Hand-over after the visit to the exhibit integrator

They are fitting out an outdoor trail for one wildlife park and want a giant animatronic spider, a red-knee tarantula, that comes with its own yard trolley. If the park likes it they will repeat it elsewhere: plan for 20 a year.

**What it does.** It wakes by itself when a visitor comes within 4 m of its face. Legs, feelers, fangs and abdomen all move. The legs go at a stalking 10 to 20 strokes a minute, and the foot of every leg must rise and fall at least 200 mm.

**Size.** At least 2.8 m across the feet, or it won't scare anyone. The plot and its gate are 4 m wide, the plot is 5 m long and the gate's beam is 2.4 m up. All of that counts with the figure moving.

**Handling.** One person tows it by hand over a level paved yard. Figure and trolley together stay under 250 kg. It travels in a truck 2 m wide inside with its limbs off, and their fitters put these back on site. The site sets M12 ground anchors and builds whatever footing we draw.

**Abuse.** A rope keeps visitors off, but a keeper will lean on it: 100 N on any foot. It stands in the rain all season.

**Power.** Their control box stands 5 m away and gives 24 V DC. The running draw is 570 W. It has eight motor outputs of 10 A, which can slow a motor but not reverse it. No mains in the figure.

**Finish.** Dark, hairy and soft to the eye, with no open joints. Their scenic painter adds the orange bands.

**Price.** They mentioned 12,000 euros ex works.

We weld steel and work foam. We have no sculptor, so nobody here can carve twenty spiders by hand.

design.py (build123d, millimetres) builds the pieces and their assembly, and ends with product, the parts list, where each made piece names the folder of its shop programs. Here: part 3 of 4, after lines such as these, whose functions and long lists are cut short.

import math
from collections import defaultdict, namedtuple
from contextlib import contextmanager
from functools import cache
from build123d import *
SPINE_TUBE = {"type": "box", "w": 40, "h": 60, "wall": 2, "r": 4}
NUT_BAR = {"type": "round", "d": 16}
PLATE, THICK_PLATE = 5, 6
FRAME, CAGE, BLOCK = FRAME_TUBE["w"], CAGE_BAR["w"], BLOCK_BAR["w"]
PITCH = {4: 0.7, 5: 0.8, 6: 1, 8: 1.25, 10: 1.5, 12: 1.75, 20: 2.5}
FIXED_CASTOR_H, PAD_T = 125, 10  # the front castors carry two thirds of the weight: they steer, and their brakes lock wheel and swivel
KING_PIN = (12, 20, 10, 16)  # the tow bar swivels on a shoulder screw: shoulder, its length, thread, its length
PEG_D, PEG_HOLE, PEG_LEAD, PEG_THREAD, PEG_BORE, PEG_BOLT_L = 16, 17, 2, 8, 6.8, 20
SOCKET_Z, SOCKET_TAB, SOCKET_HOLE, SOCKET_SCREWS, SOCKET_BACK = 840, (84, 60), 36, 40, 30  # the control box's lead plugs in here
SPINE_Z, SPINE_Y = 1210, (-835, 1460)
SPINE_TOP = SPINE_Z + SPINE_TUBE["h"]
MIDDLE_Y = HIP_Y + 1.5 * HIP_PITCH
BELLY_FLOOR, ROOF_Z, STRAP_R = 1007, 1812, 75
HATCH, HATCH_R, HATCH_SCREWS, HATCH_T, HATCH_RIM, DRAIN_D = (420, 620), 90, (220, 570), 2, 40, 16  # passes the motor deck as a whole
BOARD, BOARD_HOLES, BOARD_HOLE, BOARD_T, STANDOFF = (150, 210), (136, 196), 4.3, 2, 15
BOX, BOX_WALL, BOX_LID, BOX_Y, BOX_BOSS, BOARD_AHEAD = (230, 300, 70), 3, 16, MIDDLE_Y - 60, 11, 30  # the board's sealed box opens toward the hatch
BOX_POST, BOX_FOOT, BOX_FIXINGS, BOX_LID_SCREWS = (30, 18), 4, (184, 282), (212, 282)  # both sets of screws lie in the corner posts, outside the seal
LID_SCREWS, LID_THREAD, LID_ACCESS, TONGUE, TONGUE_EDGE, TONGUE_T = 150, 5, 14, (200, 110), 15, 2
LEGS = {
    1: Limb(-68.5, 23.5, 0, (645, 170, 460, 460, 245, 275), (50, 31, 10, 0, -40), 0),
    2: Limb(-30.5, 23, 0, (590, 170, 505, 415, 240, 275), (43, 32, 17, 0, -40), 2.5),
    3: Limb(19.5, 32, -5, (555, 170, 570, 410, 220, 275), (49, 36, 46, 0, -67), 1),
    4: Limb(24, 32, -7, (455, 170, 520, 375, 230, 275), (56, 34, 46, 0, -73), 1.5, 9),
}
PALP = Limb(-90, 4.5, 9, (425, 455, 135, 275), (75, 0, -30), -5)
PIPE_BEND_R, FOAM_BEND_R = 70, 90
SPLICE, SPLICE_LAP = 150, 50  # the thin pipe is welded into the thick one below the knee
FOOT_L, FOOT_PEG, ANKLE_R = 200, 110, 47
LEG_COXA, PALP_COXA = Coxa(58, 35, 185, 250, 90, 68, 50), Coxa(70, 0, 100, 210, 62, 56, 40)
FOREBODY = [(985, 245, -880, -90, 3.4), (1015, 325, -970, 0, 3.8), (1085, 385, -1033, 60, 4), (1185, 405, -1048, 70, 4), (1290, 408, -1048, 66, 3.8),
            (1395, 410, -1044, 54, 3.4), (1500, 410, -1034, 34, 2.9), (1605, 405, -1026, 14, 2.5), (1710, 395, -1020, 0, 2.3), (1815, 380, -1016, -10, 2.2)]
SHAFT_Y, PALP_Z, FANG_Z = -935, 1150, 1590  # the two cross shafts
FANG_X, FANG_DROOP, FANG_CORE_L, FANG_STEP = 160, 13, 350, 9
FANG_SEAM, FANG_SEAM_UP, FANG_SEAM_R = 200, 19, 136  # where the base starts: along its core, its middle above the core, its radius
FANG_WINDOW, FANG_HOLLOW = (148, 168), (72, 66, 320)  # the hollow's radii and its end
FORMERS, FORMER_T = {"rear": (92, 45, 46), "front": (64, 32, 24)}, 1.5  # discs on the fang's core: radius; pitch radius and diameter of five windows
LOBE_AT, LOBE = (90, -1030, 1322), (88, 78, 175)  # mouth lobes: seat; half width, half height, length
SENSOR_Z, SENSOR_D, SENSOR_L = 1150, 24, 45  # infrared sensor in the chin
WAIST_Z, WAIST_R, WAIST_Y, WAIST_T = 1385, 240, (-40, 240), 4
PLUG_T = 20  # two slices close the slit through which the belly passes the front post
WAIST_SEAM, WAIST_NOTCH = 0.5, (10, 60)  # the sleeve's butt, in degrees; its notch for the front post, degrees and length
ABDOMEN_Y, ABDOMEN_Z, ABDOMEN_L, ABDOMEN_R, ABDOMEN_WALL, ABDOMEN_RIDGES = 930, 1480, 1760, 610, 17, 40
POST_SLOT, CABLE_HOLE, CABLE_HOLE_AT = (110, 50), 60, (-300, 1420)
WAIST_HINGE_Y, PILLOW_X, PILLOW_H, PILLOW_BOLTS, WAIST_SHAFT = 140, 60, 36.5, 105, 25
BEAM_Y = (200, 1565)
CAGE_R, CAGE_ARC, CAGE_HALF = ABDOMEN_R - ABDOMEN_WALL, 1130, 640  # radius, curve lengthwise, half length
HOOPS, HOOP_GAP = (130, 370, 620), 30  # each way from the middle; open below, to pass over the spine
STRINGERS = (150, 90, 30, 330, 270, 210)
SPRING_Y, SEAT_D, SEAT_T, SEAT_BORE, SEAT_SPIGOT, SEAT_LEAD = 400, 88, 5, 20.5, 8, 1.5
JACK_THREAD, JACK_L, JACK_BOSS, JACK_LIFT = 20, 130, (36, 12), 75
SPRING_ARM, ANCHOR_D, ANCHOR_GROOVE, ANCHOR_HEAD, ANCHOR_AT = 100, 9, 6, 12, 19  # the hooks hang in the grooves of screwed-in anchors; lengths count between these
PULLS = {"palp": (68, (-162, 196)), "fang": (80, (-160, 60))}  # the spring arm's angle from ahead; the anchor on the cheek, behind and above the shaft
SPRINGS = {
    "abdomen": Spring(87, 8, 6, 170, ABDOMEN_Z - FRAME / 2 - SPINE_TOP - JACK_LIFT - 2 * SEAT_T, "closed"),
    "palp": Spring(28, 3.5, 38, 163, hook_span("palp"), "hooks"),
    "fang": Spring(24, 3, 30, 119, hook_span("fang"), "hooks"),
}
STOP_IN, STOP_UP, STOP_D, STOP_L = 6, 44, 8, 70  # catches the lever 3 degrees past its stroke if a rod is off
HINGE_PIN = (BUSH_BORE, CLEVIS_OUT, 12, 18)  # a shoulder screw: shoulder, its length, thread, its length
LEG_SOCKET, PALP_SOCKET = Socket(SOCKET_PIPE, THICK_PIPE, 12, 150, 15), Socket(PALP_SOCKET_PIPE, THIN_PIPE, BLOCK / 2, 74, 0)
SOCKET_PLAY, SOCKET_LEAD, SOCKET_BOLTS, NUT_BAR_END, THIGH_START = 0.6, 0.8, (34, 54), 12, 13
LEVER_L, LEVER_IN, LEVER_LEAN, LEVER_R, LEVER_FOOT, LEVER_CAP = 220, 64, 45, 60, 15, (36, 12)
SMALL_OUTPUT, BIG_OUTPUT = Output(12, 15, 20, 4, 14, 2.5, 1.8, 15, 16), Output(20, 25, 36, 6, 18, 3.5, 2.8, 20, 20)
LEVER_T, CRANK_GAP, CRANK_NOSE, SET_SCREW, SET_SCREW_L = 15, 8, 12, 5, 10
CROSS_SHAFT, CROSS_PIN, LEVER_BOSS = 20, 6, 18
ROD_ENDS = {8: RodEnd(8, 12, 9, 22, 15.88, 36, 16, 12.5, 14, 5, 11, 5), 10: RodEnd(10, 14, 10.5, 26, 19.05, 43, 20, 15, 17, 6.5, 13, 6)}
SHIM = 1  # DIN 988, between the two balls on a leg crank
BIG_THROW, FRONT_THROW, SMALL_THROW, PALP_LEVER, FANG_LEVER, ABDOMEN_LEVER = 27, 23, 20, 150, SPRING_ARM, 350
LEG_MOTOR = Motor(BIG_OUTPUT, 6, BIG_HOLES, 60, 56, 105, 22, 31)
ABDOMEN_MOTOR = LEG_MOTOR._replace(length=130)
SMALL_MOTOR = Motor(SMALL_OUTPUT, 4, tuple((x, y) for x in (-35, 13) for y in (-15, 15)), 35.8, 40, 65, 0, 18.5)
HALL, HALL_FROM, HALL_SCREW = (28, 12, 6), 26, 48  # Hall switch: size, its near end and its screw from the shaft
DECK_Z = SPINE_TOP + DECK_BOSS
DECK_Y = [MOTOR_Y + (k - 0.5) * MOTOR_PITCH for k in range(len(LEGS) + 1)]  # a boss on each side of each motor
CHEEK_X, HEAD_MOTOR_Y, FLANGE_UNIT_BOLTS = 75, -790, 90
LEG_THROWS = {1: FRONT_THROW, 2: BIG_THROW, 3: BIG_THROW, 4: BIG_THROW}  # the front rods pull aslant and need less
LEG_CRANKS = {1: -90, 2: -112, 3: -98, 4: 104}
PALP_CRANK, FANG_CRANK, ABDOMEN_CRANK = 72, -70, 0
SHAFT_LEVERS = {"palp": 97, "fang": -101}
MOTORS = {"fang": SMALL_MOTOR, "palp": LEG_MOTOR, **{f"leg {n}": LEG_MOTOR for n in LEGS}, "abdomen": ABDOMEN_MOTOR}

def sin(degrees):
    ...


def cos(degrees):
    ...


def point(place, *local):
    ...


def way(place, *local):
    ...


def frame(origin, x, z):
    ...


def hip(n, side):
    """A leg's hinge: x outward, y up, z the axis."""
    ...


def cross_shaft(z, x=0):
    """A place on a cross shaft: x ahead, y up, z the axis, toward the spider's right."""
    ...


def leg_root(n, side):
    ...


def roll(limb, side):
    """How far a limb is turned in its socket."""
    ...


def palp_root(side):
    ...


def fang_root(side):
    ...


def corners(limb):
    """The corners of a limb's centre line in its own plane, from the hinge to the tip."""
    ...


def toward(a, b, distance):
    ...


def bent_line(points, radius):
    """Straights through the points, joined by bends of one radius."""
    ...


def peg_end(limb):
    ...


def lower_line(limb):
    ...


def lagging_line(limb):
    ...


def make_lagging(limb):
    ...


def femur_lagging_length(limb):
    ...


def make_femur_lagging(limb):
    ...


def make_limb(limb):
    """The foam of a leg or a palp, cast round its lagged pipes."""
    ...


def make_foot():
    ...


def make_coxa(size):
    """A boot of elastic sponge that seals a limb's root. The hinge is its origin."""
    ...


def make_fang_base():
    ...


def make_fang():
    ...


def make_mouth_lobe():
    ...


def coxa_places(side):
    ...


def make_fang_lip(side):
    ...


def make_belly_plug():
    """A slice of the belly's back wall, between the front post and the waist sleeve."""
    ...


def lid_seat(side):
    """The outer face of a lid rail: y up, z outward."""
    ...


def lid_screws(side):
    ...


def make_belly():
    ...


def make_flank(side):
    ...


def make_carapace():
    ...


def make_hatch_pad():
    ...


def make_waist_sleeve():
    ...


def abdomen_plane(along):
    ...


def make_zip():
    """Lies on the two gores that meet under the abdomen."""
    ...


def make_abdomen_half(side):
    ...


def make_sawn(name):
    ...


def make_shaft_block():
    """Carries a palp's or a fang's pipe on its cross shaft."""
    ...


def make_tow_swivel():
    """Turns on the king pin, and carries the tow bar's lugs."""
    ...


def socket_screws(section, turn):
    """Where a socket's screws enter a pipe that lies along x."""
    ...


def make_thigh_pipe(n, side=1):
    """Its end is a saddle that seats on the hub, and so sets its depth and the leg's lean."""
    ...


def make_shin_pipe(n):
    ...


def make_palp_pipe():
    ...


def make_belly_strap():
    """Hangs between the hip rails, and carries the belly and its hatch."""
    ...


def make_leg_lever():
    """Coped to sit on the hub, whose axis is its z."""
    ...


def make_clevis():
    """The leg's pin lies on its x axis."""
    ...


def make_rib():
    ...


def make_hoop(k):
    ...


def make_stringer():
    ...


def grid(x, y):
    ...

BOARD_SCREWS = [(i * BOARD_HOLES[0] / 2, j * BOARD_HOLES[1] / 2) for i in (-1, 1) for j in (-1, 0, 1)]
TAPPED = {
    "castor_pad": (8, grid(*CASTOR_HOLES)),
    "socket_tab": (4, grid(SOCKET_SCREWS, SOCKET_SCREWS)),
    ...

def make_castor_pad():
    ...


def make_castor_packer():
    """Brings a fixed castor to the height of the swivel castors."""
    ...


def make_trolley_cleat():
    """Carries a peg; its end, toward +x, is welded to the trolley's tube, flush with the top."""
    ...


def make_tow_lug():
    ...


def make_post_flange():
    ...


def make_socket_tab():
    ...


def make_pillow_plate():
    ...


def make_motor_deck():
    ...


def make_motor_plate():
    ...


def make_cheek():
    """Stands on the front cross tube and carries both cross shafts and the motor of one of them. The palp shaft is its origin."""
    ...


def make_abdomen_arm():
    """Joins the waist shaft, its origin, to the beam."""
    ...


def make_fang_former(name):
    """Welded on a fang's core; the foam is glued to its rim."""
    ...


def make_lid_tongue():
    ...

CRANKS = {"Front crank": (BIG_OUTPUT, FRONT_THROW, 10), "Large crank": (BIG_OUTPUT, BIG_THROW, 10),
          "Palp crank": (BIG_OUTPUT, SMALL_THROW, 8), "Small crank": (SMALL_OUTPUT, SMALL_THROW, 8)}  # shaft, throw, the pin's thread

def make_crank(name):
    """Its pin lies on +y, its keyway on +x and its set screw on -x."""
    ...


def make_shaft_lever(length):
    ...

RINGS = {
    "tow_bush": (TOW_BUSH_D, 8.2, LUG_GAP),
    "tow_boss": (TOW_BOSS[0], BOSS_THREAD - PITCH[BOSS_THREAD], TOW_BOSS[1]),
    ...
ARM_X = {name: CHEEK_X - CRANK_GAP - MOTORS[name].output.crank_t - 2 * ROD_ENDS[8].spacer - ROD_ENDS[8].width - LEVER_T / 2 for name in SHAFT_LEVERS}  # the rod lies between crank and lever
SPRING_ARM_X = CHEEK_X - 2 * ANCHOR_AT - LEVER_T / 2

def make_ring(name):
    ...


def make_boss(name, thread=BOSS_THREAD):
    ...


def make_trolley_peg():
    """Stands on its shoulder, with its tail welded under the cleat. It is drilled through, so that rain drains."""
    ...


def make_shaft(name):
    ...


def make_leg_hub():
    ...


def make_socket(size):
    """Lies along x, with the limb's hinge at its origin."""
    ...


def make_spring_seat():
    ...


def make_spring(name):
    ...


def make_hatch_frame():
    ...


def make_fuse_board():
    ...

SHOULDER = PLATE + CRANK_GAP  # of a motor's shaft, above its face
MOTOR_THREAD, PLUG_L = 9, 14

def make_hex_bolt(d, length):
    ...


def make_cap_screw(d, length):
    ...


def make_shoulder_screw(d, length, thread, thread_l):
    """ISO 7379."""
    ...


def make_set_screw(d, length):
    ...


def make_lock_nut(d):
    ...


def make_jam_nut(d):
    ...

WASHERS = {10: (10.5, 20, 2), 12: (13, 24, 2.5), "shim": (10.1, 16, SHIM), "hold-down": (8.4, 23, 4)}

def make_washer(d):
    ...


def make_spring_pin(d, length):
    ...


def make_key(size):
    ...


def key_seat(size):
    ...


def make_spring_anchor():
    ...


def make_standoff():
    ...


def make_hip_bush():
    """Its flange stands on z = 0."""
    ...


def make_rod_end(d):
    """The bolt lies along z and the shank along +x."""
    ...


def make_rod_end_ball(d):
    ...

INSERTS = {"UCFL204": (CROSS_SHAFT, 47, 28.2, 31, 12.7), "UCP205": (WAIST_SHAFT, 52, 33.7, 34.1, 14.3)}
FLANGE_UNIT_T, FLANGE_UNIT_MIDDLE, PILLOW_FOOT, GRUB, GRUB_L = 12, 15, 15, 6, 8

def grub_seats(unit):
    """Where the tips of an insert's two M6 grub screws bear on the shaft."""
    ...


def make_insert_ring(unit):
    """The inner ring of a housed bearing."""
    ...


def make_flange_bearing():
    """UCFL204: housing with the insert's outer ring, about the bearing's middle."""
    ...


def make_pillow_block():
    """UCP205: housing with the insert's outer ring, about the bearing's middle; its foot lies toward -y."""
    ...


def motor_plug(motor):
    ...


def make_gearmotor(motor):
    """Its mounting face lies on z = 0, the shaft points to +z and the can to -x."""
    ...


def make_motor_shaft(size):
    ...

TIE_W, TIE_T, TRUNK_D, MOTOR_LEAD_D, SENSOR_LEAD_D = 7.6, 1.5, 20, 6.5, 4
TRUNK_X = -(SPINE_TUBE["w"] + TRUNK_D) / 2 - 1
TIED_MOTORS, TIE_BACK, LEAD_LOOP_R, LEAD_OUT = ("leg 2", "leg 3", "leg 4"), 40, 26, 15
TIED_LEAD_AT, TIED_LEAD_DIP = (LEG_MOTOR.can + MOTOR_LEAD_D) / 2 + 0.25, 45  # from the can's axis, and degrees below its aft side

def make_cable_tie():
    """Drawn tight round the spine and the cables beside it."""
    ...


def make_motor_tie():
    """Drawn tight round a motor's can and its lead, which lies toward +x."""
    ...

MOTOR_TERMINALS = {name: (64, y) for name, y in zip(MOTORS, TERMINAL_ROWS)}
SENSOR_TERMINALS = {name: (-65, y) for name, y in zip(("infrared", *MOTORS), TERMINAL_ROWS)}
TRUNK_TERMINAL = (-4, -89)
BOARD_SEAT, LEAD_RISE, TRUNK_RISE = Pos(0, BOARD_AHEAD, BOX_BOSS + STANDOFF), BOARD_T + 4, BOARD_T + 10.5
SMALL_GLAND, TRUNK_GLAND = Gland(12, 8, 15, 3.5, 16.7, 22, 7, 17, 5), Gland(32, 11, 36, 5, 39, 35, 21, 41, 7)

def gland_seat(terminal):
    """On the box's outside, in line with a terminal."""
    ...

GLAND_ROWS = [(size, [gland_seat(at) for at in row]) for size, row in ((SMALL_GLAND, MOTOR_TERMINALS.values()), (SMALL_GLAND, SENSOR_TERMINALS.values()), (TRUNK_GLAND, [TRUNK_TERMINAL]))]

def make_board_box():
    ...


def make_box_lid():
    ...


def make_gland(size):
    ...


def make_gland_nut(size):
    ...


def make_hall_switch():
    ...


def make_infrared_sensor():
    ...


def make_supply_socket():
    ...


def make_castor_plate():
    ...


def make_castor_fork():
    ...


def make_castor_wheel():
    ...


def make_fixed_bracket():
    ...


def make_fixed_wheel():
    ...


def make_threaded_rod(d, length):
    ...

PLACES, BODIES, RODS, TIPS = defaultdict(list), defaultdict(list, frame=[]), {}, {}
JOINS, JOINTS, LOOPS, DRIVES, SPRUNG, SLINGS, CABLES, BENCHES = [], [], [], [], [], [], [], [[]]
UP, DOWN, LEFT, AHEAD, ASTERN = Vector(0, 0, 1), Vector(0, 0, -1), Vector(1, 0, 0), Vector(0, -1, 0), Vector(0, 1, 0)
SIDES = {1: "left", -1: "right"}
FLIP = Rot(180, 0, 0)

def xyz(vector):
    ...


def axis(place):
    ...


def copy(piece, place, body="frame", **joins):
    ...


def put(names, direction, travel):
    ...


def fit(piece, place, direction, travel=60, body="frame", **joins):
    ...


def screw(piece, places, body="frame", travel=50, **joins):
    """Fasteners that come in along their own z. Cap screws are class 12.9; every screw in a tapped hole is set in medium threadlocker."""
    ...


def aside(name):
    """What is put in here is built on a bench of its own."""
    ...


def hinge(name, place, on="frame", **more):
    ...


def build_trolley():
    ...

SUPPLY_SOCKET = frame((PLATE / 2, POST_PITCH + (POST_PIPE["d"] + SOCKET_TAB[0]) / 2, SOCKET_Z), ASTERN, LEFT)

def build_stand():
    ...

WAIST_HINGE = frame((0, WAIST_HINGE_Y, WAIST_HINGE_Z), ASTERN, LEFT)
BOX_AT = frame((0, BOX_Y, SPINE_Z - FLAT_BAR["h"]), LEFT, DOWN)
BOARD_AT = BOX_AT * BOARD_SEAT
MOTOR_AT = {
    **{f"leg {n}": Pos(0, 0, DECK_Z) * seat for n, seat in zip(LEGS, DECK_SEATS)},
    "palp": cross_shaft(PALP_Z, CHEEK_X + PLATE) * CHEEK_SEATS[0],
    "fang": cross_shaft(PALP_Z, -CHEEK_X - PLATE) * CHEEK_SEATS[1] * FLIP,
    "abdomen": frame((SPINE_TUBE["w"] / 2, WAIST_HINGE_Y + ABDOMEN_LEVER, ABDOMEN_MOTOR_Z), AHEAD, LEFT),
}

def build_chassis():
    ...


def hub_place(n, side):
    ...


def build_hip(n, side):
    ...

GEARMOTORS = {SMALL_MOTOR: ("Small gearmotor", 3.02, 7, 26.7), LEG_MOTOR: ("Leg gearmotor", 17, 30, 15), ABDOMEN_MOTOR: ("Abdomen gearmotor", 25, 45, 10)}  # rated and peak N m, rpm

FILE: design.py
def mount_motor(name, crank, angle):
    """A gearmotor behind its plate, with its Hall switch and its crank. Gives the middle of the crank's outer face, with x toward the pin."""
    place, body, motor = MOTOR_AT[name], f"{name} crank", MOTORS[name]
    (kind, rated, peak, rpm), size = GEARMOTORS[motor], motor.output
    turned = place * Rot(0, 0, angle - 90)
    unit = [copy(kind, place), copy(f"{kind} shaft", turned, body)]
    put(unit, -axis(place), 50)
    screw("Screw M4x10" if motor.screw == 4 else "Screw M6x12", [place * Pos(x, y, PLATE) for x, y in motor.holes], travel=25)
    screw("Hall switch", [place * Pos(0, 0, PLATE)], travel=25)
    screw("Screw M4x10", [place * Pos(HALL_SCREW, 0, PLATE + HALL[2])], travel=25)
    screw("Key" if size is SMALL_OUTPUT else "Large key", [turned * key_seat(size)], body, 8)
    seat = turned * Pos(0, 0, SHOULDER)
    screw(crank, [seat], body, 25)
    screw("Set screw M5x10", [seat * Location((-size.d / 2 - SET_SCREW_L, 0, size.crank_t / 2), (0, -90, 0))], body, 15)
    hinge(body, place)
    DRIVES.append({"joint": body, "by": unit, "rated": rated, "peak": peak, "speed": 6 * rpm})
    return seat * Pos(0, 0, size.crank_t) * Rot(0, 0, 90)


def swing(pivot, ball, crank, pin):
    """How far a limb turns each way from its pose while the crank goes round."""
    length, arm_at, pin_at = (ball - pin).length, point(pivot.inverse(), *ball), point(crank.inverse(), *pin)
    reach, angles = math.hypot(arm_at.X, arm_at.Y), []
    for turn in range(0, 360, 3):
        p = point(pivot.inverse() * crank * Rot(0, 0, turn), *pin_at)
        away = math.hypot(p.X, p.Y)
        opening = math.acos((reach**2 + away**2 + (p.Z - arm_at.Z) ** 2 - length**2) / (2 * reach * away))
        between = math.atan2(p.Y, p.X) - math.atan2(arm_at.Y, arm_at.X)
        angles.append(min((math.remainder(between + sign * opening, math.tau) for sign in (1, -1)), key=abs))
    return [math.floor(10 * math.degrees(min(angles))) / 10, math.ceil(10 * math.degrees(max(angles))) / 10]


def link(limb, pivot, lever, motor, crank, pin, piece, d=8, length=None, stacked=False):
    """A threaded rod with two rod ends from a limb's lever to a crank pin; lever and pin are the balls' places. The lever's screw is put too."""
    size, body, along = ROD_ENDS[d], f"{limb} rod", (pin.position - lever.position).normalized()
    length = length or (pin.position - lever.position).length
    RODS[piece] = (d, 5 * round((length - 2 * (size.reach - 1.6 * d)) / 5))
    ends = ((lever, along, limb), (pin, -along, f"{motor} crank"))
    with aside(body) as rod:
        fit(piece, Plane((lever.position + pin.position + along * RODS[piece][1]) / 2, z_dir=along).location, UP, body=body)
        for ball, inward, carrier in ends:
            eye = frame(ball.position, inward, axis(ball) - inward * axis(ball).dot(inward))
            fit(f"Jam nut M{d}", eye * Location((size.reach, 0, 0), (0, 90, 0)), -inward, 30, body)
            put([copy(f"Rod end M{d}", eye, body), copy(f"Rod end ball M{d}", ball, carrier)], -inward, 30)
    for ball, _, carrier in ends:
        under, height = ("Shim ring", SHIM) if stacked and ball is pin else (f"Rod spacer M{d}", size.spacer)
        screw(under, [ball * Pos(0, 0, -size.width / 2 - height)], carrier, 20)
    put(rod, axis(pin) if axis(pin).dot(axis(lever)) > 0 else (lever.position - pivot.position).project_to_plane(Plane.YZ).normalized(), 40)
    planar = abs(axis(pivot).dot(axis(pin))) > 0.99
    if planar:
        screw(ROD_SCREWS[d], [lever * Pos(0, 0, size.width / 2)], limb, 38)
    else:  # a second spacer keeps the screw's head clear of the tilting eye
        screw(f"Rod spacer M{d}", [lever * Pos(0, 0, size.width / 2)], limb, 20)
        screw("Screw M10x40", [lever * Pos(0, 0, size.width / 2 + size.spacer)], limb)
    hinge(limb, pivot, range=swing(pivot, lever.position, crank, pin.position))
    loop = {"between": [body, f"{motor} crank"], "at": xyz(pin.position), "axis": xyz(axis(pin))}
    if planar:
        hinge(body, lever, limb)
        LOOPS.append(loop)
    else:
        hinge(body, lever, limb, type="ball", range=[-18, 18])  # counted from the tilted pose; the rod end gives 13 degrees each way from square and needs 11.2
        LOOPS.append({**loop, "type": "ball"})


ROD_SCREWS = {8: "Screw M8x30", 10: "Screw M10x35"}  # every screw through a rod end is tightened to suit its spacer: M8 15 N m, M10 30 N m


def ball_over(face, reach, d=8, storey=0):
    size = ROD_ENDS[d]
    return face * Pos(reach, 0, size.spacer + size.width / 2 + storey * (size.width + SHIM))


def build_leg_drives():
    with aside("motor deck") as deck:
        fit("Motor deck", Pos(0, 0, DECK_Z), UP)
        cranks = {n: mount_motor(f"leg {n}", "Large crank" if LEG_THROWS[n] == BIG_THROW else "Front crank", LEG_CRANKS[n] - 180) for n in LEGS}
    put(deck, UP, 80)
    screw("Bolt M10x20", [Pos(0, y, DECK_Z + PLATE) for y in DECK_Y])
    for n, crank in cranks.items():
        levers = {side: hub_place(n, side) * Location((-LEVER_IN, LEVER_L, 0), (-90, 0, 0)) for side in SIDES}
        pins = {side: ball_over(crank, LEG_THROWS[n], 10, side < 0) for side in SIDES}
        length = sum((levers[side].position - pins[side].position).length for side in SIDES) / 2
        for side, word in SIDES.items():
            link(f"{word} leg {n}", hip(n, side), levers[side], f"leg {n}", crank, pins[side], f"Leg {n} rod", 10, length, side < 0)
        screw("Screw M10x50", [pins[-1] * Pos(0, 0, ROD_ENDS[10].width / 2)], f"leg {n} crank")


def hang_spring(name, start, along, body, direction):
    spring = fit(f"{name.capitalize()} spring", frame(start, LEFT.cross(along), along), direction)
    SPRUNG.append({"copy": spring, "from": ["frame", xyz(start)], "to": [body, xyz(start + along * SPRINGS[name].fitted)]})


def lock_insert(unit, middle, body):
    for seat in grub_seats(unit):
        screw("Set screw M6x8", [middle * seat * Pos(0, 0, GRUB_L)], body, 25)

def build_cross_shaft(name, z, side, lever_l, crank_piece, crank_angle):
    body, title = f"{name}s", name.capitalize()
    crank = mount_motor(name, crank_piece, crank_angle)
    middles = []
    for end in SIDES:
        seat = frame((end * (CHEEK_X + PLATE), SHAFT_Y, z), UP, end * LEFT)
        middle = seat * Pos(0, 0, FLANGE_UNIT_MIDDLE)
        middles.append(middle)
        put([copy("Flange bearing", middle), copy("Flange bearing inner ring", middle, body)], end * LEFT, 40)
        holes = [seat * Pos(x * FLANGE_UNIT_BOLTS / 2, 0) for x in (1, -1)]
        screw("Bolt M10x30", [hole * Pos(0, 0, FLANGE_UNIT_T) for hole in holes])
        screw("Lock nut M10", [hole * FLIP * Pos(0, 0, PLATE) for hole in holes], travel=20)
    lever_at = cross_shaft(z, side * ARM_X[name]) * Rot(0, 0, SHAFT_LEVERS[name]) * (Location() if side > 0 else FLIP)
    lever = fit("Short lever" if lever_l == SPRING_ARM else "Long lever", lever_at * Pos(0, 0, -LEVER_T / 2), AHEAD, 80, body)
    angle, post = PULLS[name]
    outward = Location() if side > 0 else FLIP
    arm_at = cross_shaft(z, -side * SPRING_ARM_X) * Rot(0, 0, angle) * outward
    spring_arm = fit("Short lever", arm_at * Pos(0, 0, -LEVER_T / 2), AHEAD, 80, body)
    shaft = fit(f"{title} shaft", cross_shaft(z), side * LEFT, 380, body)
    for middle in middles:
        lock_insert("UCFL204", middle, body)
    screw("Cross pin", [lever_at * Rot(90, 0, 0)], body, press=[lever, shaft])
    link(body, cross_shaft(z), ball_over(lever_at * FLIP * Pos(0, 0, LEVER_T / 2), lever_l), name, crank, ball_over(crank, SMALL_THROW), f"{title} rod")
    screw(ROD_SCREWS[8], [ball_over(crank, SMALL_THROW) * Pos(0, 0, ROD_ENDS[8].width / 2)], f"{name} crank", 35)
    screw("Cross pin", [arm_at * Rot(90, 0, 0)], body, press=[spring_arm, shaft])
    moving, fixed = arm_at * Pos(SPRING_ARM, 0, LEVER_T / 2), cross_shaft(z, -side * CHEEK_X) * Pos(*post) * outward * FLIP
    screw("Spring anchor", [moving], body, 16)
    screw("Spring anchor", [fixed], travel=20)
    screw("Lock nut M8", [fixed * FLIP * Pos(0, 0, PLATE)], travel=20)
    start, end = (point(anchor, 0, 0, ANCHOR_AT) for anchor in (fixed, moving))
    along = (end - start).normalized()
    hang_spring(name, start + along * (ANCHOR_D / 2), along, body, LEFT.cross(-along))


def build_abdomen_frame():
    body = "abdomen"
    crank = mount_motor(body, "Large crank", 180 + ABDOMEN_CRANK)
    seat = Pos(0, SPRING_Y, SPINE_TOP + JACK_LIFT)
    screw("Jack stud", [Pos(0, SPRING_Y, SPINE_TOP + JACK_L)])
    for piece, up in (("Jam nut M20", -JACK_THREAD), ("Jam nut M20", -JACK_THREAD / 2), ("Spring seat", 0)):
        screw(piece, [seat * Pos(0, 0, up)])
    hang_spring("abdomen", point(seat, 0, 0, SEAT_T), UP, body, UP)
    boss_at = frame((FRAME / 2, WAIST_HINGE_Y + ABDOMEN_LEVER, ABDOMEN_Z), ASTERN, LEFT)
    with aside("cage") as cage:
        beam = fit("Abdomen beam", frame((0, BEAM_Y[0], ABDOMEN_Z), LEFT, ASTERN), UP, body=body)
        arms = [fit("Abdomen arm", WAIST_HINGE * Pos(0, 0, at), at * LEFT, body=body, weld=[beam]) for at in (FRAME / 2, -FRAME / 2 - PLATE)]
        fit("Waist shaft", WAIST_HINGE, LEFT, 140, body, weld=arms)
        fit("Beam boss", boss_at, LEFT, body=body, weld=[beam])
        fit("Spring seat", Pos(0, SPRING_Y, ABDOMEN_Z - FRAME / 2) * FLIP, DOWN, body=body, weld=[beam])
        hoops = []
        for size, along, spoke in zip(("Large", "Middle", "Small"), HOOPS, ("Long spoke", None, "Short spoke")):
            for end in SIDES:
                station = abdomen_plane(end * along).location
                rays = [station * Rot(0, 0, angle) * Rot(0, 90, 0) * Pos(0, (FRAME + CAGE) / 2, -FRAME / 2) for angle in (-90, 0, 90) if spoke]
                spokes = [fit(spoke, ray, axis(ray), body=body, weld=[beam]) for ray in rays]
                hoops.append((f"{size} hoop", station * Rot(0, 0, 180), end * ASTERN, spokes))
        held = [fit(piece, place, direction, 20, body, weld=spokes) for piece, place, direction, spokes in hoops if spokes]
        bows = [abdomen_plane(0).location * Rot(0, 0, angle) * Pos(CAGE_R - CAGE_ARC, 0) * Rot(90, 0, 0) for angle in STRINGERS]
        between = [(piece, place) for piece, place, _, spokes in hoops if not spokes]
        for k, bow in enumerate(bows):
            stringer = fit("Stringer", bow, way(bow, 1, 0, 0), body=body, weld=held)
            if k == 0:
                held = held + [fit(piece, place, UP, 2 * ABDOMEN_R, body, weld=[stringer]) for piece, place in between]
        for end in SIDES:
            middle = WAIST_HINGE * Rot(0, 90 - 90 * end, 0) * Pos(0, 0, PILLOW_X)
            put([copy("Pillow block", middle), copy("Pillow block inner ring", middle, body)], end * LEFT, 60)
            lock_insert("UCP205", middle, body)
    put(cage, UP, 700)
    feet = [Pos(x, WAIST_HINGE_Y + y, SPINE_TOP + PAD_T + PILLOW_FOOT) for x, y in TAPPED["pillow_plate"][1]]
    screw("Washer M10", feet)
    screw("Bolt M10x30", [foot * Pos(0, 0, WASHERS[10][2]) for foot in feet])
    pin = ball_over(crank, BIG_THROW, 10)
    link(body, WAIST_HINGE, ball_over(boss_at * Pos(0, 0, RINGS["beam_boss"][2]), 0, 10), body, crank, pin, "Abdomen rod", 10)
    screw(ROD_SCREWS[10], [pin * Pos(0, 0, ROD_ENDS[10].width / 2)], "abdomen crank")


TIES_Y, TRUNK_Z = (-110, 250, 580, 850, 1110), SPINE_Z + SPINE_TUBE["h"] / 2
MOTOR_TIES = {name: MOTOR_AT[name] * frame(motor_plug(LEG_MOTOR), (0, -cos(TIED_LEAD_DIP), -sin(TIED_LEAD_DIP)), (-1, 0, 0)) * Pos(0, 0, -TIE_BACK) for name in TIED_MOTORS}


def build_board():
    holes = [BOARD_AT * Pos(x, y) for x, y in BOARD_SCREWS]
    with aside("board box") as box:
        fit("Board box", BOX_AT, DOWN)
        for size, seats in GLAND_ROWS:
            screw(f"Gland M{size.d}", [BOX_AT * seat for seat in seats], travel=15)
            screw(f"Gland nut M{size.d}", [BOX_AT * seat * FLIP * Pos(0, 0, BOX_WALL) for seat in seats], travel=15)
        screw("Standoff", [hole * Pos(0, 0, -STANDOFF) for hole in holes], travel=80)
        fit("Fuse board", BOARD_AT, DOWN, 80)
        screw("Screw M4x8", [hole * Pos(0, 0, BOARD_T) for hole in holes], travel=80)
    put(box, DOWN, 260)
    screw("Screw M4x10", [BOX_AT * Pos(x, y, BOX_FOOT) for x, y in grid(*BOX_FIXINGS)], travel=260)
    fit("Box lid", BOX_AT * Pos(0, 0, BOX[2] + BOX_LID) * FLIP, DOWN, 260)
    screw("Screw M4x10", [BOX_AT * Pos(x, y, BOX[2] + BOX_FOOT) for x, y in grid(*BOX_LID_SCREWS)], travel=260)
    ties = [copy("Cable tie", frame((0, y, TRUNK_Z), LEFT, ASTERN), tie=["Spine-1"]) for y in TIES_Y]
    cases = {drive["joint"]: drive["by"][0] for drive in DRIVES}
    ties += [copy("Motor cable tie", place, tie=[cases[f"{name} crank"]]) for name, place in MOTOR_TIES.items()]
    BENCHES[-1].append({"put": ties, "in_place": "tied"})


def pad_limb(limb, title, plane, body, pipes):
    """Lags the pipes, casts the foam round them and glues the foot on."""
    layers = [copy(f"{title} lagging", plane, body, glue=pipes)]
    BENCHES[-1].append({"put": layers[:], "in_place": "opened"})
    if limb is not PALP:
        layers.append(fit(f"{title} femur lagging", plane, way(plane, -1, 0, 0), limb.lengths[0], body, glue=layers))
    foam = copy(title, plane, body, overmould=[*pipes, *layers])
    BENCHES[-1].append({"put": [foam], "in_place": "poured"})
    ankle, tip = corners(limb)[-2:]
    place = plane * frame(toward(tip, ankle, FOOT_L), tip - ankle, UP)
    fit("Foot", place, way(place, 1, 0, 0), FOOT_PEG + 20, body, glue=[pipes[-1], foam])
    TIPS[pipes[-1]] = point(plane, *peg_end(limb))
    return foam


def weld_nut_bar(root, socket, body, pipe):
    """It lies against the pipe's bore right under the screws' heads, and so backs both walls."""
    rise = (socket.pipe["d"] - NUT_BAR["d"]) / 2 - socket.pipe["wall"]
    place = root * Rot(socket.turn, 0, 0) * Location((SOCKET_BOLTS[0] - NUT_BAR_END, rise, 0), (0, 90, 0))
    fit("Nut bar", place, way(root, -1, 0, 0), body=body, weld=[pipe])


def plug_limb(group, root, socket, body):
    """The limbs travel loose: they are plugged in and their collars are glued on them on site."""
    put(group, way(root, 1, 0, 0), LEG_COXA.end + 20)
    screw("Screw M8x16", [root * hole for hole in socket_screws(socket.stock, socket.turn)], body, 30)


def build_leg(n, side):
    limb, body, root = LEGS[n], f"{SIDES[side]} leg {n}", leg_root(n, side)
    plane = root * Rot(roll(limb, side), 0, 0)
    splice, shin = lower_line(limb)[:2]
    with aside(body) as leg:
        thigh = fit(f"Thigh pipe {n} {SIDES[side]}" if limb.lean else f"Thigh pipe {n}", plane, UP, body=body)
        weld_nut_bar(root, LEG_SOCKET, body, thigh)
        pipe = fit(f"Shin pipe {n}", plane, way(plane, *(shin - splice).normalized()), SPLICE_LAP + 20, body, weld=[thigh])
        foam = pad_limb(limb, f"Leg {n}", plane, body, [thigh, pipe])
    plug_limb(leg, root, LEG_SOCKET, body)
    return foam, body


def pin_block(name, root, side, body, shaft, pipe, *formers):
    """A block with a pipe welded on it, pinned on the end of a cross shaft. The pipe and its formers are each a piece and its place."""
    with aside(name) as group:
        block = fit("Shaft block", root * Pos(0, 0, -BLOCK / 2), UP, body=body)
        stub = fit(pipe[0], root * pipe[1], way(root, 1, 0, 0), body=body, weld=[block])
        discs = [fit(piece, root * place, way(root, 1, 0, 0), FANG_CORE_L, body, weld=[stub]) for piece, place in formers]
    put(group, side * LEFT, BLOCK + 10)
    screw("Cross pin", [root * Rot(-90, 0, 0)], body, press=[block, shaft])
    return [stub, *discs]


def build_palp(side):
    plane, body = palp_root(side) * Rot(side * PALP.lean, 0, 0), "palps"
    with aside(f"{SIDES[side]} palp") as palp:
        pipe = fit("Palp pipe", plane, UP, body=body)
        weld_nut_bar(plane, PALP_SOCKET, body, pipe)
        foam = pad_limb(PALP, "Palp", plane, body, [pipe])
    plug_limb(palp, plane, PALP_SOCKET, body)
    return foam, body


def seal(boot, body, *foams):
    """A boot that is glued in the forebody is glued to a moving body too."""
    JOINS.extend([boot, foam, "glue"] for foam in foams)
    SLINGS.append([boot, "frame", body])


def build_skin():
    for side, word in SIDES.items():
        pin_block(f"{word} palp socket", palp_root(side), side, "palps", "Palp shaft-1", ("Palp socket", Rot(side * PALP.lean, 0, 0)))
    belly = copy("Belly", Location(), glue=["Belly strap-1", "Belly strap-2"])
    BENCHES[-1].append({"put": [belly], "path": [[0, 0, -160], [0, -100, 0], [0, 0, -300]]})
    slices = []
    for x in (0, -PLUG_T):
        slices.append(fit("Belly plug", Plane.YZ.offset(x).location, ASTERN, 100, glue=[belly, *slices]))
    fit("Infrared sensor", frame((0, FOREBODY[3][2] + SENSOR_L, SENSOR_Z), LEFT, AHEAD), AHEAD, glue=[belly])
    flanks = {side: fit(f"{word.capitalize()} flank", Location(), UP, 600, glue=[belly, "Rib-1", "Rib-2"]) for side, word in SIDES.items()}
    for side in SIDES:
        collars = [fit("Leg collar" if size is LEG_COXA else "Palp collar", place, way(place, 1, 0, 0), size.end, glue=[belly, flanks[side]] if size is LEG_COXA else [belly]) for size, place in coxa_places(side)]
        palp = build_palp(side)
        for collar, (foam, body) in zip(collars, [*(build_leg(n, side) for n in LEGS), palp]):
            seal(collar, body, foam)
    for side, word in SIDES.items():
        fit("Mouth lobe", frame((side * LOBE_AT[0], *LOBE_AT[1:]), LEFT, AHEAD), AHEAD, glue=[flanks[side]])
        root, stations = fang_root(side), {"Fang core": BLOCK / 2, "Rear fang former": FANG_SEAM - FORMER_T, "Front fang former": FANG_HOLLOW[2] - FORMER_T}
        core = pin_block(f"{word} fang core", root, side, "fangs", "Fang shaft-1", *((piece, Plane.YZ.offset(x).location) for piece, x in stations.items()))
        lip = fit(f"{word.capitalize()} fang lip", Location(), AHEAD, FANG_CORE_L + 90, glue=[flanks[side]])
        base = fit("Fang base", root, way(root, 1, 0, 0), FANG_CORE_L, "fangs", glue=core)
        seal(lip, "fangs", base)
        fit("Fang", root, way(root, 1, -0.4, 0), body="fangs", glue=[base])
    sleeve = copy("Waist sleeve", frame((0, WAIST_Y[0], WAIST_Z), DOWN, ASTERN) * Rot(0, 0, WAIST_SEAM / 2), glue=[belly, *flanks.values()])
    BENCHES[-1].append({"put": [sleeve], "in_place": "wound"})
    halves = []
    for side, word in SIDES.items():
        stringers = [f"Stringer-{k}" for k, angle in enumerate(STRINGERS, 1) if side * sin(angle) > 0]
        halves.append(fit(f"{word.capitalize()} abdomen", Location(), side * LEFT, 700, "abdomen", glue=stringers + halves))
    fit("Zip", Location(), DOWN, body="abdomen", glue=halves)  # the halves are not glued to each other along it
    seal(sleeve, "abdomen", *halves)
    with aside("carapace") as carapace:
        dome = fit("Carapace", Location(), UP)
        for side in SIDES:
            fit("Lid tongue", lid_seat(side), DOWN, TONGUE[1], glue=[dome])
    put(carapace, UP, 450)
    for side in SIDES:
        screw("Screw M5x8", [place * Pos(0, 0, TONGUE_T) for place in lid_screws(side)], travel=100)
    under = Pos(0, MIDDLE_Y, BELLY_FLOOR - HATCH_T)
    with aside("hatch") as hatch:
        lid = fit("Hatch frame", under, UP)
        fit("Hatch pad", under * FLIP, DOWN, glue=[lid])
    put(hatch, DOWN, 150)
    screw("Screw M5x8", [under * FLIP * Pos(x, y) for x, y in grid(*HATCH_SCREWS)], travel=130)


def cable(d, *points):
    points = [Vector(p) for p in points]
    headings = [((b - p) / (b - p).length ** 2 if b else Vector()) + ((p - a) / (p - a).length ** 2 if a else Vector()) for a, p, b in zip([None, *points], points, [*points[1:], None])]
    CABLES.append({"d": d, "finish": "black rubber", "through": [["frame", xyz(p), xyz(h.normalized())] for p, h in zip(points, headings)]})


def lead(place, *local, out):
    """The last stretch of a cable, straight into a plug."""
    end = point(place, *local)
    return [end + way(place, *out), end]


def from_board(terminal):
    """The first stretch of a cable, from its plug on the board straight out through its gland."""
    size, rise = (TRUNK_GLAND, TRUNK_RISE) if terminal == TRUNK_TERMINAL else (SMALL_GLAND, LEAD_RISE)
    return [point(BOARD_AT, *terminal, rise), *(point(BOX_AT * gland_seat(terminal), 0, 0, size.length + out) for out in (0, 15))]


def lay_cables():
    low = BOARD_AT.position.Z - LEAD_RISE

    def along_spine(d, below):
        return [(-(SPINE_TUBE["w"] + d) / 2 - 1.5, y, TRUNK_Z - below) for y in (-170, -145, *TIES_Y[:2], 280)]

    def along_can(name):
        """Back inboard over the box, out again through the tie, and round to the socket."""
        tie, start = MOTOR_TIES[name], from_board(MOTOR_TERMINALS[name])[-1]
        back = [start + Vector(sin(angle), (1 - cos(angle)) / 2, (1 - cos(angle)) * cos(30)) * LEAD_LOOP_R for angle in (45, 90, 135)]
        loop = [point(tie, LEAD_LOOP_R * (1 + cos(angle)), 0, TIE_BACK + LEAD_OUT + LEAD_LOOP_R * sin(angle)) for angle in (0, 45, 90, 135)]
        over_box = [(130, start.Y + 45, low + 58 - 8 * TIED_MOTORS.index(name)), point(tie, TIED_LEAD_AT - 14, -48, -48), point(tie, TIED_LEAD_AT, -12, -36)]
        return [*back, *over_box, *(point(tie, TIED_LEAD_AT, 0, z) for z in (-TIE_W, 0, TIE_W)), *loop]

    motor_ways = {
        **{name: along_can(name) for name in TIED_MOTORS},
        "fang": [(185, -690, low), (120, -722, low - 10), (-60, -728, low), (-100, -770, 1250)],
        "palp": [(200, -660, low - 30), (180, -725, 1075), (135, -758, 1062)],
        "abdomen": [(185, -460, low), (150, -330, low), (40, -240, low + 10), (-18, -205, low + 25), *along_spine(MOTOR_LEAD_D, 13.5), (-30, 380, 1205), (-52, 560, 1212), (-48, 690, 1195), (-35, 750, 1165)],
    }
    sensor_ways = {
        "leg 4": [(-164, -495, low + 10), (-158, -470, low + 24), (-96, -250, low + 140), (-91, -224, low + 153)],
        "fang": [(-170, -650, low + 40), (-70, -715, 1290), (-58, -735, 1520), (-62, -752, 1588)],
        "palp": [(-175, -625, low + 40), (-40, -700, 1295), (45, -735, 1340), (62, -752, 1398)],
        "abdomen": [(-175, -450, low), (-130, -300, low + 35), (-40, -215, 1222), *along_spine(SENSOR_LEAD_D, 20), (-20, 340, 1180)],
    }
    for name, place in MOTOR_AT.items():
        start, end = from_board(MOTOR_TERMINALS[name]), lead(place, *motor_plug(MOTORS[name]), out=(-LEAD_OUT, 0, 0))
        cable(MOTOR_LEAD_D, *start, *motor_ways.get(name, [(185, start[0].Y + 15, low + 20), (202, end[0].Y - 20, low + 55), (218, end[0].Y - 3, low + 96)]), *end)
        start, end = from_board(SENSOR_TERMINALS[name]), lead(place, HALL_FROM + HALL[0], 0, PLATE + HALL[2] / 2, out=(25, 0, 1))
        cable(SENSOR_LEAD_D, *start, *sensor_ways.get(name, [(-170, start[0].Y + 10, low + 35), (-115, end[0].Y, low + 110)]), *end)
    cable(SENSOR_LEAD_D, *from_board(SENSOR_TERMINALS["infrared"]), (-165, -690, low - 10), (-45, -790, 1140), (-40, -935, 1112), (-15, -972, 1135),
          *lead(PLACES["Infrared sensor"][0], 0, 0, 0, out=(0, 0, -18)))
    x, y = CABLE_HOLE_AT
    drip_loop = [(x + 86 * (1 - cos(angle)), y + angle / 5, 660 - 86 * sin(angle)) for angle in range(0, 181, 45)]
    cable(TRUNK_D, *from_board(TRUNK_TERMINAL), (-40, -225, 1195), *((TRUNK_X, at, TRUNK_Z) for at in (-135, *TIES_Y, 1130)), (-60, 1280, 1260),
          (x + 130, y - 30, 1305), (x + 8, y, 1220), (x, y, 1150), (x, y, 900), *drip_loop, (-126, y + 39, 770), *lead(SUPPLY_SOCKET, 0, 0, -SOCKET_BACK, out=(0, 0, -30)))


def lay_out():
    build_trolley()
    build_stand()
    build_chassis()
    for n in LEGS:
        for side in SIDES:
            build_hip(n, side)
    build_leg_drives()
    build_cross_shaft("palp", PALP_Z, 1, PALP_LEVER, "Palp crank", PALP_CRANK)
    build_cross_shaft("fang", FANG_Z, -1, FANG_LEVER, "Small crank", FANG_CRANK)
    build_abdomen_frame()
    build_board()
    build_skin()
    lay_cables()


def copies(piece, shape):
    return [place * shape for place in PLACES[piece]]


# ================================================================ what each piece is

STEEL, BLACK, PRIMER, RED, SKIN, GLOSS = "structural steel S355", "black paint", "#4b4f54 paint", "#7a2428 paint", "#24262b paint", "#1b1d21 plastic"


def made(material, finish, *names, **more):
    return {name: {"folder": name.lower().replace(" ", "_"), "material": material, "finish": finish, **more} for name in names}


def unit(bought, *parts):
    return {name: {"bought": bought, "material": material, "finish": finish, "grams": grams, **({"threads": threads[0]} if threads else {})} for name, material, finish, grams, *threads in parts}


def tapped(d, start, end):
    return {"male": False, "d": d, "pitch": PITCH[d], "from": list(start), "to": list(end)}


def gearmotor(name, bought, motor, grams, shaft_grams):
    holes = [tapped(motor.screw, (x, y, 0), (x, y, -MOTOR_THREAD)) for x, y in motor.holes]
    return unit(bought, (name, "aluminium and steel", "dark grey paint", grams, holes), (f"{name} shaft", "steel", "bright steel", shaft_grams))


def shoulder_screw(name, size, grams):
    d, length, thread, thread_l = size
    male = {**tapped(thread, (0, 0, -length - 2 * PITCH[thread]), (0, 0, -length - thread_l)), "male": True}
    return unit(f"shoulder screw ISO 7379 {d} x {length:g}, M{thread}, 12.9, zinc flake coated", (name, "alloy steel 12.9", "zinc steel", grams, [male]))


def gland_thread(size, length, male):
    return [{"male": male, "d": size.d, "pitch": 1.5, "from": [0, 0, 0], "to": [0, 0, length]}]


def gland_nut(size, grams):
    return unit(f"lock nut for cable gland M{size.d} x 1.5, nylon", (f"Gland nut M{size.d}", "PA6", "grey plastic", grams, gland_thread(size, size.nut_h, False)))


def rod_end(d, kilonewtons, body_grams, ball_grams):
    size = ROD_ENDS[d]
    thread = [tapped(d, (size.reach, 0, 0), (size.reach - size.depth, 0, 0))]
    return unit(f"rod end SI{d}T/K to DIN ISO 12240-4, female M{d}, PTFE lined, {kilonewtons} kN", (f"Rod end M{d}", "zinc steel", "zinc steel", body_grams, thread), (f"Rod end ball M{d}", "bearing steel", "chrome", ball_grams))


def lagging(name, limb):
    length = 10 * round(bent_line(lagging_line(limb), PIPE_BEND_R).length / 10)
    return unit(f"slit polyethylene pipe insulation 30 x 25, 30 kg/m3, cut to {length}", (f"{name} lagging", "foam", "grey plastic", round(0.13 * length)))


def femur_lagging(n):
    length = femur_lagging_length(LEGS[n])
    return unit(f"polyethylene pipe insulation 80 x 19, 30 kg/m3, cut to {length}", (f"Leg {n} femur lagging", "foam", "grey plastic", round(0.177 * length)))


def housed_bearing(name, size, bought, housing_grams, ring_grams):
    wall = (INSERTS[size][2] - INSERTS[size][0]) / 2
    grubs = [tapped(GRUB, point(seat, 0, 0, wall), seat.position) for seat in grub_seats(size)]
    return unit(f"{size} {bought}", (name, "cast iron", "green paint", housing_grams), (f"{name} inner ring", "bearing steel 100Cr6", "bright steel", ring_grams, grubs))


if __name__ == "__main__":
    lay_out()
    assembly = Compound(children=[
        *copies("Trolley tube", make_sawn("trolley_tube")),  # Trolley tube
        *copies("Trolley side tube", make_sawn("trolley_side_tube")),  # Trolley side tube
        *copies("Trolley middle tube", make_sawn("trolley_middle_tube")),  # Trolley middle tube
        *copies("Trolley cleat", make_trolley_cleat()),  # Trolley cleat
        *copies("Trolley peg", make_trolley_peg()),  # Trolley peg
        *copies("Castor pad", make_castor_pad()),  # Castor pad
        *copies("Tow boss", make_boss("tow_boss")),  # Tow boss
        *copies("King pin", make_shoulder_screw(*KING_PIN)),  # King pin
        *copies("Tow swivel", make_tow_swivel()),  # Tow swivel
        *copies("Tow lug", make_tow_lug()),  # Tow lug
        *copies("Tow bar", make_sawn("tow_bar")),  # Tow bar
        *copies("Tow handle", make_sawn("tow_handle")),  # Tow handle
        *copies("Tow bush", make_ring("tow_bush")),  # Tow bush
        *copies("Castor packer", make_castor_packer()),  # Castor packer
        *copies("Fixed castor bracket", make_fixed_bracket()),  # Fixed castor bracket
        *copies("Fixed castor wheel", make_fixed_wheel()),  # Fixed castor wheel
        *copies("Braked castor plate", make_castor_plate()),  # Braked castor plate
        *copies("Braked castor fork", make_castor_fork()),  # Braked castor fork
        *copies("Braked castor wheel", make_castor_wheel()),  # Braked castor wheel
        *copies("Base side", make_sawn("base_side")),  # Base side
        *copies("Base front", make_sawn("base_front")),  # Base front
        *copies("Base back", make_sawn("base_back")),  # Base back
        *copies("Base cross tube", make_sawn("base_cross_tube")),  # Base cross tube
        *copies("Post", make_sawn("post")),  # Post
        *copies("Brace", make_sawn("brace")),  # Brace
        *copies("Post flange", make_post_flange()),  # Post flange
        *copies("Socket tab", make_socket_tab()),  # Socket tab
        *copies("Supply socket", make_supply_socket()),  # Supply socket
        *copies("Spine", make_sawn("spine")),  # Spine
        *copies("Drop tube", make_sawn("drop_tube")),  # Drop tube
        *copies("Cross tube", make_sawn("cross_tube")),  # Cross tube
        *copies("Hip rail", make_sawn("hip_rail")),  # Hip rail
        *copies("Tie tube", make_sawn("tie_tube")),  # Tie tube
        *copies("Board bar", make_sawn("board_bar")),  # Board bar
        *copies("Ridge bar", make_sawn("ridge_bar")),  # Ridge bar
        *copies("Lid rail", make_sawn("lid_rail")),  # Lid rail
        *copies("Belly strap", make_belly_strap()),  # Belly strap
        *copies("Rib", make_rib()),  # Rib
        *copies("Cheek", make_cheek()),  # Cheek
        *copies("Clevis", make_clevis()),  # Clevis
        *copies("Pillow plate", make_pillow_plate()),  # Pillow plate
        *copies("Motor plate", make_motor_plate()),  # Motor plate
        *copies("Motor deck", make_motor_deck()),  # Motor deck
        *copies("Deck boss", make_boss("deck_boss")),  # Deck boss
        *copies("Leg hub", make_leg_hub()),  # Leg hub
        *copies("Leg socket", make_socket(LEG_SOCKET)),  # Leg socket
        *copies("Nut bar", make_sawn("nut_bar")),  # Nut bar
        *copies("Leg lever", make_leg_lever()),  # Leg lever
        *copies("Lever cap", make_boss("lever_cap")),  # Lever cap
        *copies("Hinge pin", make_shoulder_screw(*HINGE_PIN)),  # Hinge pin
        *copies("Hip bush", make_hip_bush()),  # Hip bush
        *copies("Stop pin", make_spring_pin(STOP_D, STOP_L)),  # Stop pin
        *copies("Leg gearmotor", make_gearmotor(LEG_MOTOR)),  # Leg gearmotor
        *copies("Leg gearmotor shaft", make_motor_shaft(BIG_OUTPUT)),  # Leg gearmotor shaft
        *copies("Small gearmotor", make_gearmotor(SMALL_MOTOR)),  # Small gearmotor
        *copies("Small gearmotor shaft", make_motor_shaft(SMALL_OUTPUT)),  # Small gearmotor shaft
        *copies("Abdomen gearmotor", make_gearmotor(ABDOMEN_MOTOR)),  # Abdomen gearmotor
        *copies("Abdomen gearmotor shaft", make_motor_shaft(BIG_OUTPUT)),  # Abdomen gearmotor shaft
        *copies("Front crank", make_crank("Front crank")),  # Front crank
        *copies("Small crank", make_crank("Small crank")),  # Small crank
        *copies("Large crank", make_crank("Large crank")),  # Large crank
        *copies("Palp crank", make_crank("Palp crank")),  # Palp crank
        *copies("Key", make_key(SMALL_OUTPUT)),  # Key
        *copies("Large key", make_key(BIG_OUTPUT)),  # Large key
        *copies("Set screw M5x10", make_set_screw(SET_SCREW, SET_SCREW_L)),  # Set screw M5x10
        *copies("Set screw M6x8", make_set_screw(GRUB, GRUB_L)),  # Set screw M6x8
        *copies("Hall switch", make_hall_switch()),  # Hall switch
        *copies("Rod end M8", make_rod_end(8)),  # Rod end M8
        *copies("Rod end ball M8", make_rod_end_ball(8)),  # Rod end ball M8
        *copies("Jam nut M8", make_jam_nut(8)),  # Jam nut M8
        *copies("Rod spacer M8", make_ring("rod_spacer_m8")),  # Rod spacer M8
        *copies("Rod end M10", make_rod_end(10)),  # Rod end M10
        *copies("Rod end ball M10", make_rod_end_ball(10)),  # Rod end ball M10
        *copies("Jam nut M10", make_jam_nut(10)),  # Jam nut M10
        *copies("Rod spacer M10", make_ring("rod_spacer_m10")),  # Rod spacer M10
        *copies("Shim ring", make_washer("shim")),  # Shim ring
        *copies("Leg 1 rod", make_threaded_rod(*RODS["Leg 1 rod"])),  # Leg 1 rod
        *copies("Leg 2 rod", make_threaded_rod(*RODS["Leg 2 rod"])),  # Leg 2 rod
        *copies("Leg 3 rod", make_threaded_rod(*RODS["Leg 3 rod"])),  # Leg 3 rod
        *copies("Leg 4 rod", make_threaded_rod(*RODS["Leg 4 rod"])),  # Leg 4 rod
        *copies("Palp rod", make_threaded_rod(*RODS["Palp rod"])),  # Palp rod
        *copies("Fang rod", make_threaded_rod(*RODS["Fang rod"])),  # Fang rod
        *copies("Abdomen rod", make_threaded_rod(*RODS["Abdomen rod"])),  # Abdomen rod
        *copies("Flange bearing", make_flange_bearing()),  # Flange bearing
        *copies("Flange bearing inner ring", make_insert_ring("UCFL204")),  # Flange bearing inner ring
        *copies("Palp shaft", make_shaft("palp_shaft")),  # Palp shaft
        *copies("Fang shaft", make_shaft("fang_shaft")),  # Fang shaft
        *copies("Long lever", make_shaft_lever(PALP_LEVER)),  # Long lever
        *copies("Short lever", make_shaft_lever(FANG_LEVER)),  # Short lever
        *copies("Shaft block", make_shaft_block()),  # Shaft block
        *copies("Cross pin", make_spring_pin(CROSS_PIN, BLOCK)),  # Cross pin
        *copies("Palp socket", make_socket(PALP_SOCKET)),  # Palp socket
        *copies("Palp pipe", make_palp_pipe()),  # Palp pipe
        *copies("Fang core", make_sawn("fang_core")),  # Fang core
        *copies("Rear fang former", make_fang_former("rear")),  # Rear fang former
        *copies("Front fang former", make_fang_former("front")),  # Front fang former
        *copies("Pillow block", make_pillow_block()),  # Pillow block
        *copies("Pillow block inner ring", make_insert_ring("UCP205")),  # Pillow block inner ring

        *copies("Waist shaft", make_shaft("waist_shaft")),  # Waist shaft
        *copies("Abdomen arm", make_abdomen_arm()),  # Abdomen arm
        *copies("Abdomen beam", make_sawn("abdomen_beam")),  # Abdomen beam
        *copies("Beam boss", make_boss("beam_boss")),  # Beam boss
        *copies("Jack boss", make_boss("jack_boss", JACK_THREAD)),  # Jack boss
        *copies("Jack stud", make_threaded_rod(JACK_THREAD, JACK_L)),  # Jack stud
        *copies("Jam nut M20", make_jam_nut(JACK_THREAD)),  # Jam nut M20
        *copies("Spring seat", make_spring_seat()),  # Spring seat
        *copies("Abdomen spring", make_spring("abdomen")),  # Abdomen spring
        *copies("Palp spring", make_spring("palp")),  # Palp spring
        *copies("Fang spring", make_spring("fang")),  # Fang spring
        *copies("Spring anchor", make_spring_anchor()),  # Spring anchor
        *copies("Long spoke", make_sawn("long_spoke")),  # Long spoke
        *copies("Short spoke", make_sawn("short_spoke")),  # Short spoke
        *copies("Large hoop", make_hoop(0)),  # Large hoop
        *copies("Middle hoop", make_hoop(1)),  # Middle hoop
        *copies("Small hoop", make_hoop(2)),  # Small hoop
        *copies("Stringer", make_stringer()),  # Stringer
        *copies("Fuse board", make_fuse_board()),  # Fuse board
        *copies("Standoff", make_standoff()),  # Standoff
        *copies("Board box", make_board_box()),  # Board box
        *copies("Box lid", make_box_lid()),  # Box lid
        *copies("Gland M12", make_gland(SMALL_GLAND)),  # Gland M12
        *copies("Gland nut M12", make_gland_nut(SMALL_GLAND)),  # Gland nut M12
        *copies("Gland M32", make_gland(TRUNK_GLAND)),  # Gland M32
        *copies("Gland nut M32", make_gland_nut(TRUNK_GLAND)),  # Gland nut M32
        *copies("Cable tie", make_cable_tie()),  # Cable tie
        *copies("Motor cable tie", make_motor_tie()),  # Motor cable tie
        *copies("Infrared sensor", make_infrared_sensor()),  # Infrared sensor
        *copies("Thigh pipe 1", make_thigh_pipe(1)),  # Thigh pipe 1
        *copies("Thigh pipe 2", make_thigh_pipe(2)),  # Thigh pipe 2
        *copies("Thigh pipe 3 left", make_thigh_pipe(3, 1)),  # Thigh pipe 3 left
        *copies("Thigh pipe 3 right", make_thigh_pipe(3, -1)),  # Thigh pipe 3 right
        *copies("Thigh pipe 4 left", make_thigh_pipe(4, 1)),  # Thigh pipe 4 left
        *copies("Thigh pipe 4 right", make_thigh_pipe(4, -1)),  # Thigh pipe 4 right
        *copies("Shin pipe 1", make_shin_pipe(1)),  # Shin pipe 1
        *copies("Shin pipe 2", make_shin_pipe(2)),  # Shin pipe 2
        *copies("Shin pipe 3", make_shin_pipe(3)),  # Shin pipe 3
        *copies("Shin pipe 4", make_shin_pipe(4)),  # Shin pipe 4
        *copies("Leg 1 lagging", make_lagging(LEGS[1])),  # Leg 1 lagging
        *copies("Leg 2 lagging", make_lagging(LEGS[2])),  # Leg 2 lagging
        *copies("Leg 3 lagging", make_lagging(LEGS[3])),  # Leg 3 lagging
        *copies("Leg 4 lagging", make_lagging(LEGS[4])),  # Leg 4 lagging
        *copies("Leg 1 femur lagging", make_femur_lagging(LEGS[1])),  # Leg 1 femur lagging
        *copies("Leg 2 femur lagging", make_femur_lagging(LEGS[2])),  # Leg 2 femur lagging
        *copies("Leg 3 femur lagging", make_femur_lagging(LEGS[3])),  # Leg 3 femur lagging
        *copies("Leg 4 femur lagging", make_femur_lagging(LEGS[4])),  # Leg 4 femur lagging
        *copies("Leg 1", make_limb(LEGS[1])),  # Leg 1
        *copies("Leg 2", make_limb(LEGS[2])),  # Leg 2
        *copies("Leg 3", make_limb(LEGS[3])),  # Leg 3
        *copies("Leg 4", make_limb(LEGS[4])),  # Leg 4
        *copies("Palp lagging", make_lagging(PALP)),  # Palp lagging
        *copies("Palp", make_limb(PALP)),  # Palp
        *copies("Foot", make_foot()),  # Foot
        *copies("Leg collar", make_coxa(LEG_COXA)),  # Leg collar
        *copies("Palp collar", make_coxa(PALP_COXA)),  # Palp collar
        *copies("Waist sleeve", make_waist_sleeve()),  # Waist sleeve
        *copies("Belly", make_belly()),  # Belly
        *copies("Belly plug", make_belly_plug()),  # Belly plug
        *copies("Carapace", make_carapace()),  # Carapace
        *copies("Lid tongue", make_lid_tongue()),  # Lid tongue
        *copies("Mouth lobe", make_mouth_lobe()),  # Mouth lobe
        *copies("Fang base", make_fang_base()),  # Fang base
        *copies("Fang", make_fang()),  # Fang
        *copies("Hatch frame", make_hatch_frame()),  # Hatch frame
        *copies("Hatch pad", make_hatch_pad()),  # Hatch pad
        *copies("Zip", make_zip()),  # Zip
        *copies("Left flank", make_flank(1)),  # Left flank
        *copies("Left fang lip", make_fang_lip(1)),  # Left fang lip
        *copies("Left abdomen", make_abdomen_half(1)),  # Left abdomen
        *copies("Right flank", make_flank(-1)),  # Right flank
        *copies("Right fang lip", make_fang_lip(-1)),  # Right fang lip
        *copies("Right abdomen", make_abdomen_half(-1)),  # Right abdomen
        *copies("Bolt M8x12", make_hex_bolt(8, 12)),  # Bolt M8x12
        *copies("Bolt M8x14", make_hex_bolt(8, 14)),  # Bolt M8x14
        *copies("Bolt M8x45", make_hex_bolt(8, 45)),  # Bolt M8x45
        *copies("Bolt M10x20", make_hex_bolt(10, 20)),  # Bolt M10x20
        *copies("Bolt M10x30", make_hex_bolt(10, 30)),  # Bolt M10x30
        *copies("Screw M4x8", make_cap_screw(4, 8)),  # Screw M4x8
        *copies("Screw M4x10", make_cap_screw(4, 10)),  # Screw M4x10
        *copies("Screw M5x8", make_cap_screw(5, 8)),  # Screw M5x8
        *copies("Screw M6x12", make_cap_screw(6, 12)),  # Screw M6x12
        *copies("Screw M8x16", make_cap_screw(8, 16)),  # Screw M8x16
        *copies("Screw M8x30", make_cap_screw(8, 30)),  # Screw M8x30
        *copies("Screw M10x35", make_cap_screw(10, 35)),  # Screw M10x35
        *copies("Screw M10x40", make_cap_screw(10, 40)),  # Screw M10x40
        *copies("Screw M10x50", make_cap_screw(10, 50)),  # Screw M10x50
        *copies("Lock nut M8", make_lock_nut(8)),  # Lock nut M8
        *copies("Lock nut M10", make_lock_nut(10)),  # Lock nut M10
        *copies("Lock nut M12", make_lock_nut(12)),  # Lock nut M12
        *copies("Washer M10", make_washer(10)),  # Washer M10
        *copies("Washer M12", make_washer(12)),  # Washer M12
        *copies("Hold-down washer", make_washer("hold-down")),  # Hold-down washer
        *copies("Hold-down bolt, thread lock", make_hex_bolt(PEG_THREAD, PEG_BOLT_L)),  # Hold-down bolt, thread lock
    ])

    product = {
        "name": "Giant animatronic red-knee tarantula",
        "yearly": 20,
        "pieces": {
            **made(STEEL, RED, "Trolley tube", "Trolley side tube", "Trolley middle tube", "Trolley cleat", "Trolley peg", "Castor pad", "Castor packer", "Tow boss", "Tow swivel", "Tow lug"),
            **made(STEEL, "#4d3129 paint", "Tow bar", "Tow handle"),
            **made(STEEL, BLACK, "Base side", "Base front", "Base back", "Base cross tube", "Post", "Brace", "Post flange", "Socket tab"),
            **made(STEEL, PRIMER, "Spine", "Drop tube", "Cross tube", "Hip rail", "Tie tube", "Belly strap", "Board bar", "Ridge bar", "Lid rail", "Rib", "Cheek", "Clevis", "Pillow plate", "Motor plate", "Motor deck", "Deck boss",
                   "Leg hub", "Leg socket", "Nut bar", "Leg lever", "Lever cap", "Shaft block", "Palp socket", "Palp pipe", "Fang core", *(name for name in PLACES if name.startswith(("Thigh pipe", "Shin pipe"))),
                   "Rear fang former", "Front fang former", "Waist shaft", "Abdomen arm", "Abdomen beam", "Beam boss", "Jack boss", "Spring seat", "Long spoke", "Short spoke", "Large hoop", "Middle hoop", "Small hoop", "Stringer"),
            **made(STEEL, "zinc steel", *CRANKS, "Long lever", "Short lever"),
            **made("steel C45", "zinc steel", "Palp shaft", "Fang shaft"),
            **made("free-cutting steel 11SMnPb30", "zinc steel", "Tow bush", "Rod spacer M8", "Rod spacer M10"),
            **made("spring steel", "blackened steel", "Abdomen spring", "Palp spring", "Fang spring"),
            **made("aluminium 5052-H32", "aluminium", "Hatch frame", "Lid tongue"),
            **made("FR4", "green", "Fuse board"),
            **made("foam", SKIN, *(f"Leg {n}" for n in LEGS), "Palp", "Leg collar", "Palp collar", "Waist sleeve", "Belly", "Left flank", "Right flank", "Carapace", "Hatch pad",
                   "Belly plug", "Left fang lip", "Right fang lip", "Fang base", "Left abdomen", "Right abdomen"),
            **made("foam", GLOSS, "Foot", "Fang"),
            **made("foam", "#a3282a paint", "Mouth lobe"),
            **gearmotor("Leg gearmotor", "self-locking worm gear motor 24 V 60 W, 200:1, 15 rpm, 17 N m, keyed shaft 20 mm on two 6005 bearings, 1.5 kN overhung, IP65", LEG_MOTOR, 1750, 290),
            **gearmotor("Abdomen gearmotor", "self-locking worm gear motor 24 V 80 W, 300:1, 10 rpm, 25 N m, keyed shaft 20 mm on two 6005 bearings, 1.5 kN overhung, IP65", ABDOMEN_MOTOR, 2100, 290),
            **gearmotor("Small gearmotor", "self-locking worm gear motor 24 V 1.5 A, 180:1, 26.7 rpm, 3.02 N m, 58 x 40, keyed shaft 12 mm, IP65", SMALL_MOTOR, 430, 70),
            **shoulder_screw("Hinge pin", HINGE_PIN, 156),
            **shoulder_screw("King pin", KING_PIN, 41),
            **unit("flanged plain bush 16 x 18 x 17, flange 24, plastic, 15 kN static", ("Hip bush", "filled pa6 with solid lubricant", "dark grey plastic", 1.6)),
            **rod_end(8, 10, 32.7, 10.3),
            **rod_end(10, 14, 55.1, 16.9),
            **unit("fixed castor, polyurethane 100 x 32, plate 100 x 85, 150 kg", ("Fixed castor bracket", "zinc steel", "#4a4342 paint", 334), ("Fixed castor wheel", "polyurethane on nylon", "#6b302c plastic", 256)),
            **unit("braked trolley swivel castor, red PU wheel 100 x 32, plate 100 x 85, 150 kg", ("Braked castor plate", "zinc steel", "#4a4342 paint", 295),
                   ("Braked castor fork", "zinc steel", "#4a4342 paint", 424), ("Braked castor wheel", "polyurethane on nylon", "#6b302c plastic", 198)),
            **housed_bearing("Flange bearing", "UCFL204", "two-bolt flange bearing unit, sealed, bore 20", 388, 72),
            **housed_bearing("Pillow block", "UCP205", "pillow block bearing unit, sealed, bore 25", 715, 86),
            **unit("parallel key DIN6885 A 4 x 4 x 14, steel C45", ("Key", "steel C45", "bright steel", 1.7)),
            **unit("parallel key DIN6885 A 6 x 6 x 18, steel C45", ("Large key", "steel C45", "bright steel", 4.7)),
            **unit("spring pin ISO 8752 6x36", ("Cross pin", "spring steel", "blackened steel", 5)),
